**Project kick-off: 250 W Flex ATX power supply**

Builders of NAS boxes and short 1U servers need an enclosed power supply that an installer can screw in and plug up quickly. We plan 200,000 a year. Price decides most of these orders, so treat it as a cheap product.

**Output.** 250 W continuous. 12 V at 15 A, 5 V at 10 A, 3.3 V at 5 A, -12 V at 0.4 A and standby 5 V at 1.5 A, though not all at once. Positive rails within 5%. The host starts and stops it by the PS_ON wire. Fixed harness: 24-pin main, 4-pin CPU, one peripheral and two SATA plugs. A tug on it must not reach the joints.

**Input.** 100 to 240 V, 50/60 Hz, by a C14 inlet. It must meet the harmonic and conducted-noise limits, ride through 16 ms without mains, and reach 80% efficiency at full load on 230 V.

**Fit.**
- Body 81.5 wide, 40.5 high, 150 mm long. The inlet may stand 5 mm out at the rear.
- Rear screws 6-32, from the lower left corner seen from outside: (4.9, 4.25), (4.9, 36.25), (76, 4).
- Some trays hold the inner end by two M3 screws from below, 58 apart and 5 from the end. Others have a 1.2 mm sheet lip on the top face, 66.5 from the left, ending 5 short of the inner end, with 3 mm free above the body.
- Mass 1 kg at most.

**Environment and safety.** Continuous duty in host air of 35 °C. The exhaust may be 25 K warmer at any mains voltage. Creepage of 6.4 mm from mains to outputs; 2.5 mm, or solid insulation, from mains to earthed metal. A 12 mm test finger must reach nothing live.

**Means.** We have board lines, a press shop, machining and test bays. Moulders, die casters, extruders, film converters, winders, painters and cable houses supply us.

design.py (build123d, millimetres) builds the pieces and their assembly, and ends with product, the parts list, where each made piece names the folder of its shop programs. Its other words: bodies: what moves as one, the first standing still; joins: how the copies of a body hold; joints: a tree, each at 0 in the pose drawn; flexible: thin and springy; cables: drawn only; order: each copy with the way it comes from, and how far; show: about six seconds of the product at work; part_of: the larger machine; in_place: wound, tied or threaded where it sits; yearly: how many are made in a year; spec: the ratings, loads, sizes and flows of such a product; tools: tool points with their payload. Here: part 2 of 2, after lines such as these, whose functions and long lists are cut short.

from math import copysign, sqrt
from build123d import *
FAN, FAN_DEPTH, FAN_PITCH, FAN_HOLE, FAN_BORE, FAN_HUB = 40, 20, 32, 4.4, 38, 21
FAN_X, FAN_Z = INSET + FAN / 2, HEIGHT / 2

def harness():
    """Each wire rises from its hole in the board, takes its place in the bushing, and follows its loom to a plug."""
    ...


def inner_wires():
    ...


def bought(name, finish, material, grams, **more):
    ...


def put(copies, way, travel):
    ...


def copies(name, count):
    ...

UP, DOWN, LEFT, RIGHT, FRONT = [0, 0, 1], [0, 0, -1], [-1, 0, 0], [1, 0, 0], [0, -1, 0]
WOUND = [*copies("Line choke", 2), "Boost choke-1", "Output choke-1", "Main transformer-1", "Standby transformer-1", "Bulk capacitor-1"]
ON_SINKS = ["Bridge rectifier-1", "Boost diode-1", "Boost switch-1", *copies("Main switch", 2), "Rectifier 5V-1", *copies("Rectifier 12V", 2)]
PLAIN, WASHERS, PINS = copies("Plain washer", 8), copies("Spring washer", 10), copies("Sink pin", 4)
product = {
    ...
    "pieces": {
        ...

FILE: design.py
        "Bridge rectifier": bought("bridge rectifier GBU6J 600 V 6 A, loss 5 W", "black plastic", "epoxy", 4),
        "Boost diode": bought("SiC diode 600 V 4 A, isolated TO-220F, loss 1.5 W", "black plastic", "epoxy", 2),
        "Boost switch": bought("MOSFET 600 V 20 A, isolated TO-220F, loss 4 W", "black plastic", "epoxy", 2),

        "Main switch": bought("MOSFET 900 V 9 A, isolated TO-220F, loss 3 W", "black plastic", "epoxy", 2),
        "Rectifier 5V": bought("double Schottky diode 45 V 30 A, isolated TO-220F, loss 4 W", "black plastic", "epoxy", 2),
        "Rectifier 12V": bought("double Schottky diode 100 V 30 A, isolated TO-220F, loss 6 W", "black plastic", "epoxy", 2),
        "Line choke": bought("common-mode choke 2 x 3 mH 4 A, taped", "copper", "ferrite and copper", 10),
        "Boost choke": bought("toroidal PFC choke 700 uH 4 A, 430 uH or more at the crest, on two stacked cores, taped", "copper", "iron-silicon powder and copper", 35),
        "Output choke": bought("coupled toroidal choke 25 uH 20 A, 18 uH or more at full load, turns 21 : 9 : 21, wound alike", "copper", "iron-silicon powder and copper", 45),
        "Main transformer": bought("forward transformer EER28, turns 64 : 80 : 7 tapped at 3, reinforced insulation, core taped", "#e0b422 plastic", "ferrite and copper", 55),
        "Standby transformer": bought("flyback transformer EE16, turns 110 : 20 : 7, reinforced insulation, core taped", "#e0b422 plastic", "ferrite and copper", 9),
        "Bulk capacitor": bought("electrolytic capacitor 180 uF 420 V 105 C, 25 x 25, snap-in, short terminals 4 mm, capacitance at most 10% low", "#3a2a22 plastic", "aluminium", 18),
        "Cable tie": bought("cable tie 2.5 x 100", "white plastic", "PA6", 0.3),
        "Lead tie": bought("cable tie 2.5 x 60", "white plastic", "PA6", 0.2),
        "Rubber band": bought("rubber band 3 x 1", "#b5824a plastic", "rubber", 0.4),
        "Main plug": bought("ATX power plug, 24 pins at 4.2 mm", "#eeece4 plastic", "PA6 V0", 10),
        "CPU plug": bought("ATX 12 V plug, 4 pins at 4.2 mm", "#eeece4 plastic", "PA6 V0", 2),
        "Drive plug": bought("peripheral power plug, 4 pins at 5.08 mm", "black plastic", "PA6 V0", 3),
        "SATA plug": bought("SATA power plug, 15 contacts", "black plastic", "PA6 V0", 3),
    },
    "bodies": {"case": [], "impeller": ["Fan impeller-1"]},
    "joins": [*[[copy, "Chassis-1", "press"] for copy in copies("Standoff", 4)], ["Inlet-1", "Chassis-1", "snap"],
              *[[copy, "Main board-1", "solder"] for copy in WOUND + ON_SINKS + PINS + ["Card header-1"]],
              *[[pin, sink, "press"] for sink, pins in (("Primary heat sink-1", PINS[:2]), ("Secondary heat sink-1", PINS[2:])) for pin in pins],
              ["Control card-1", "Card header-1", "solder"], ["Rating label-1", "Cover-1", "glue"], ["Warning label-1", "Cover-1", "glue"],
              ["Seal label-1", "Chassis-1", "glue"], ["Cover liner-1", "Cover-1", "glue"], *[[copy, "Main board-1", "glue"] for copy in WOUND]],
    "joints": [{"name": "fan", "type": "hinge", "on": "case", "moves": "impeller", "at": [FAN_X, FAN_DEPTH / 2, FAN_Z], "axis": [0, 1, 0]}],
    "cables": harness() + inner_wires(),
    "order": [
        {"group": "primary", "steps": [{"put": ["Primary heat sink-1"]}, *put(PINS[:2], UP, 12),
                                       *put([ON_SINKS[0], *ON_SINKS[3:5], PLAIN[2], *PLAIN[6:], WASHERS[2], "Bridge screw-1", *copies("Transistor screw", 2)], RIGHT, 35),
                                       *put(ON_SINKS[1:3] + PLAIN[:2] + WASHERS[:2] + copies("Nut", 2), LEFT, 25)]},
        {"group": "secondary", "steps": [{"put": ["Secondary heat sink-1"]}, *put(PINS[2:], UP, 12),
                                         *put(ON_SINKS[5:] + PLAIN[3:6] + WASHERS[3:6] + copies("Rectifier screw", 3), LEFT, 25)]},
        {"group": "card", "steps": [{"put": ["Control card-1"]}, *put(["Card header-1"], RIGHT, 10)]},
        {"group": "board", "steps": [{"put": ["Main board-1"]}, *put(WOUND + ["@primary", "@secondary", "@card"], DOWN, 40)]},
        {"group": "cover", "steps": [{"put": ["Cover-1"]}, *put(["Cover liner-1"], UP, 40)]},
        {"put": ["Chassis-1"]},
        {"put": copies("Standoff", 4), "from": UP, "travel": 10},
        *put(["Earth screw-1"], RIGHT, 12),
        *put(["Toothed washer-1", "Earth lug-1", "Earth washer-1", "Earth nut-1"], LEFT, 25),
        {"put": ["Inlet-1", *copies("Inlet pin", 2), "Inlet earth pin-1"], "from": FRONT, "travel": 30},
        {"put": ["Fan frame-1", "Fan hub plate-1", "Fan impeller-1"], "path": [[0, 1, 0], [0, 0, -45]]},
        {"put": copies("Fan screw", 2), "from": FRONT, "travel": 12},
        *put(["Liner-1", "@board", *WASHERS[6:], *copies("Board screw", 4), "Bushing-1"], DOWN, 45),
        {"put": ["Cable tie-1"], "in_place": "tied"},
        *put(["@cover"], DOWN, 45),
        {"put": copies("Cover screw", 2), "from": RIGHT, "travel": 8},
        {"put": copies("Cover screw", 4)[2:], "from": LEFT, "travel": 8},
        *put(["Rating label-1", "Warning label-1"], DOWN, 5),
        *put(["Seal label-1", "CPU plug-1", "Drive plug-1", *copies("SATA plug", 2), "Main plug-1"], UP, 50),
        {"put": [*copies("Cable tie", 3)[1:], *copies("Lead tie", 2), "Rubber band-1"], "in_place": "tied"},
    ],
    "show": [{"move": {"fan": 2880}, "seconds": 6, "steady": True}],
    "spec": {"volts": 230,  # it takes 100 to 240 V
             "watts": 250, "mates": [["Inlet-1", "C14"], ["Fan frame-1", "fan 40"], ["Chassis-1", "fan 40 seat"]],
             "live": {"Primary heat sink-1": 240, "Bridge rectifier-1": 240, "Bulk capacitor-1": 385, "Main board-1": 385},  # the sink stands on the primary's return
             "swap": {"pull": [0, 1, 0], "grip": "Cover-1", "tools": True},
             "air": {"in": [0, 1, 0], "watts": 50, "rise": 17}},
}
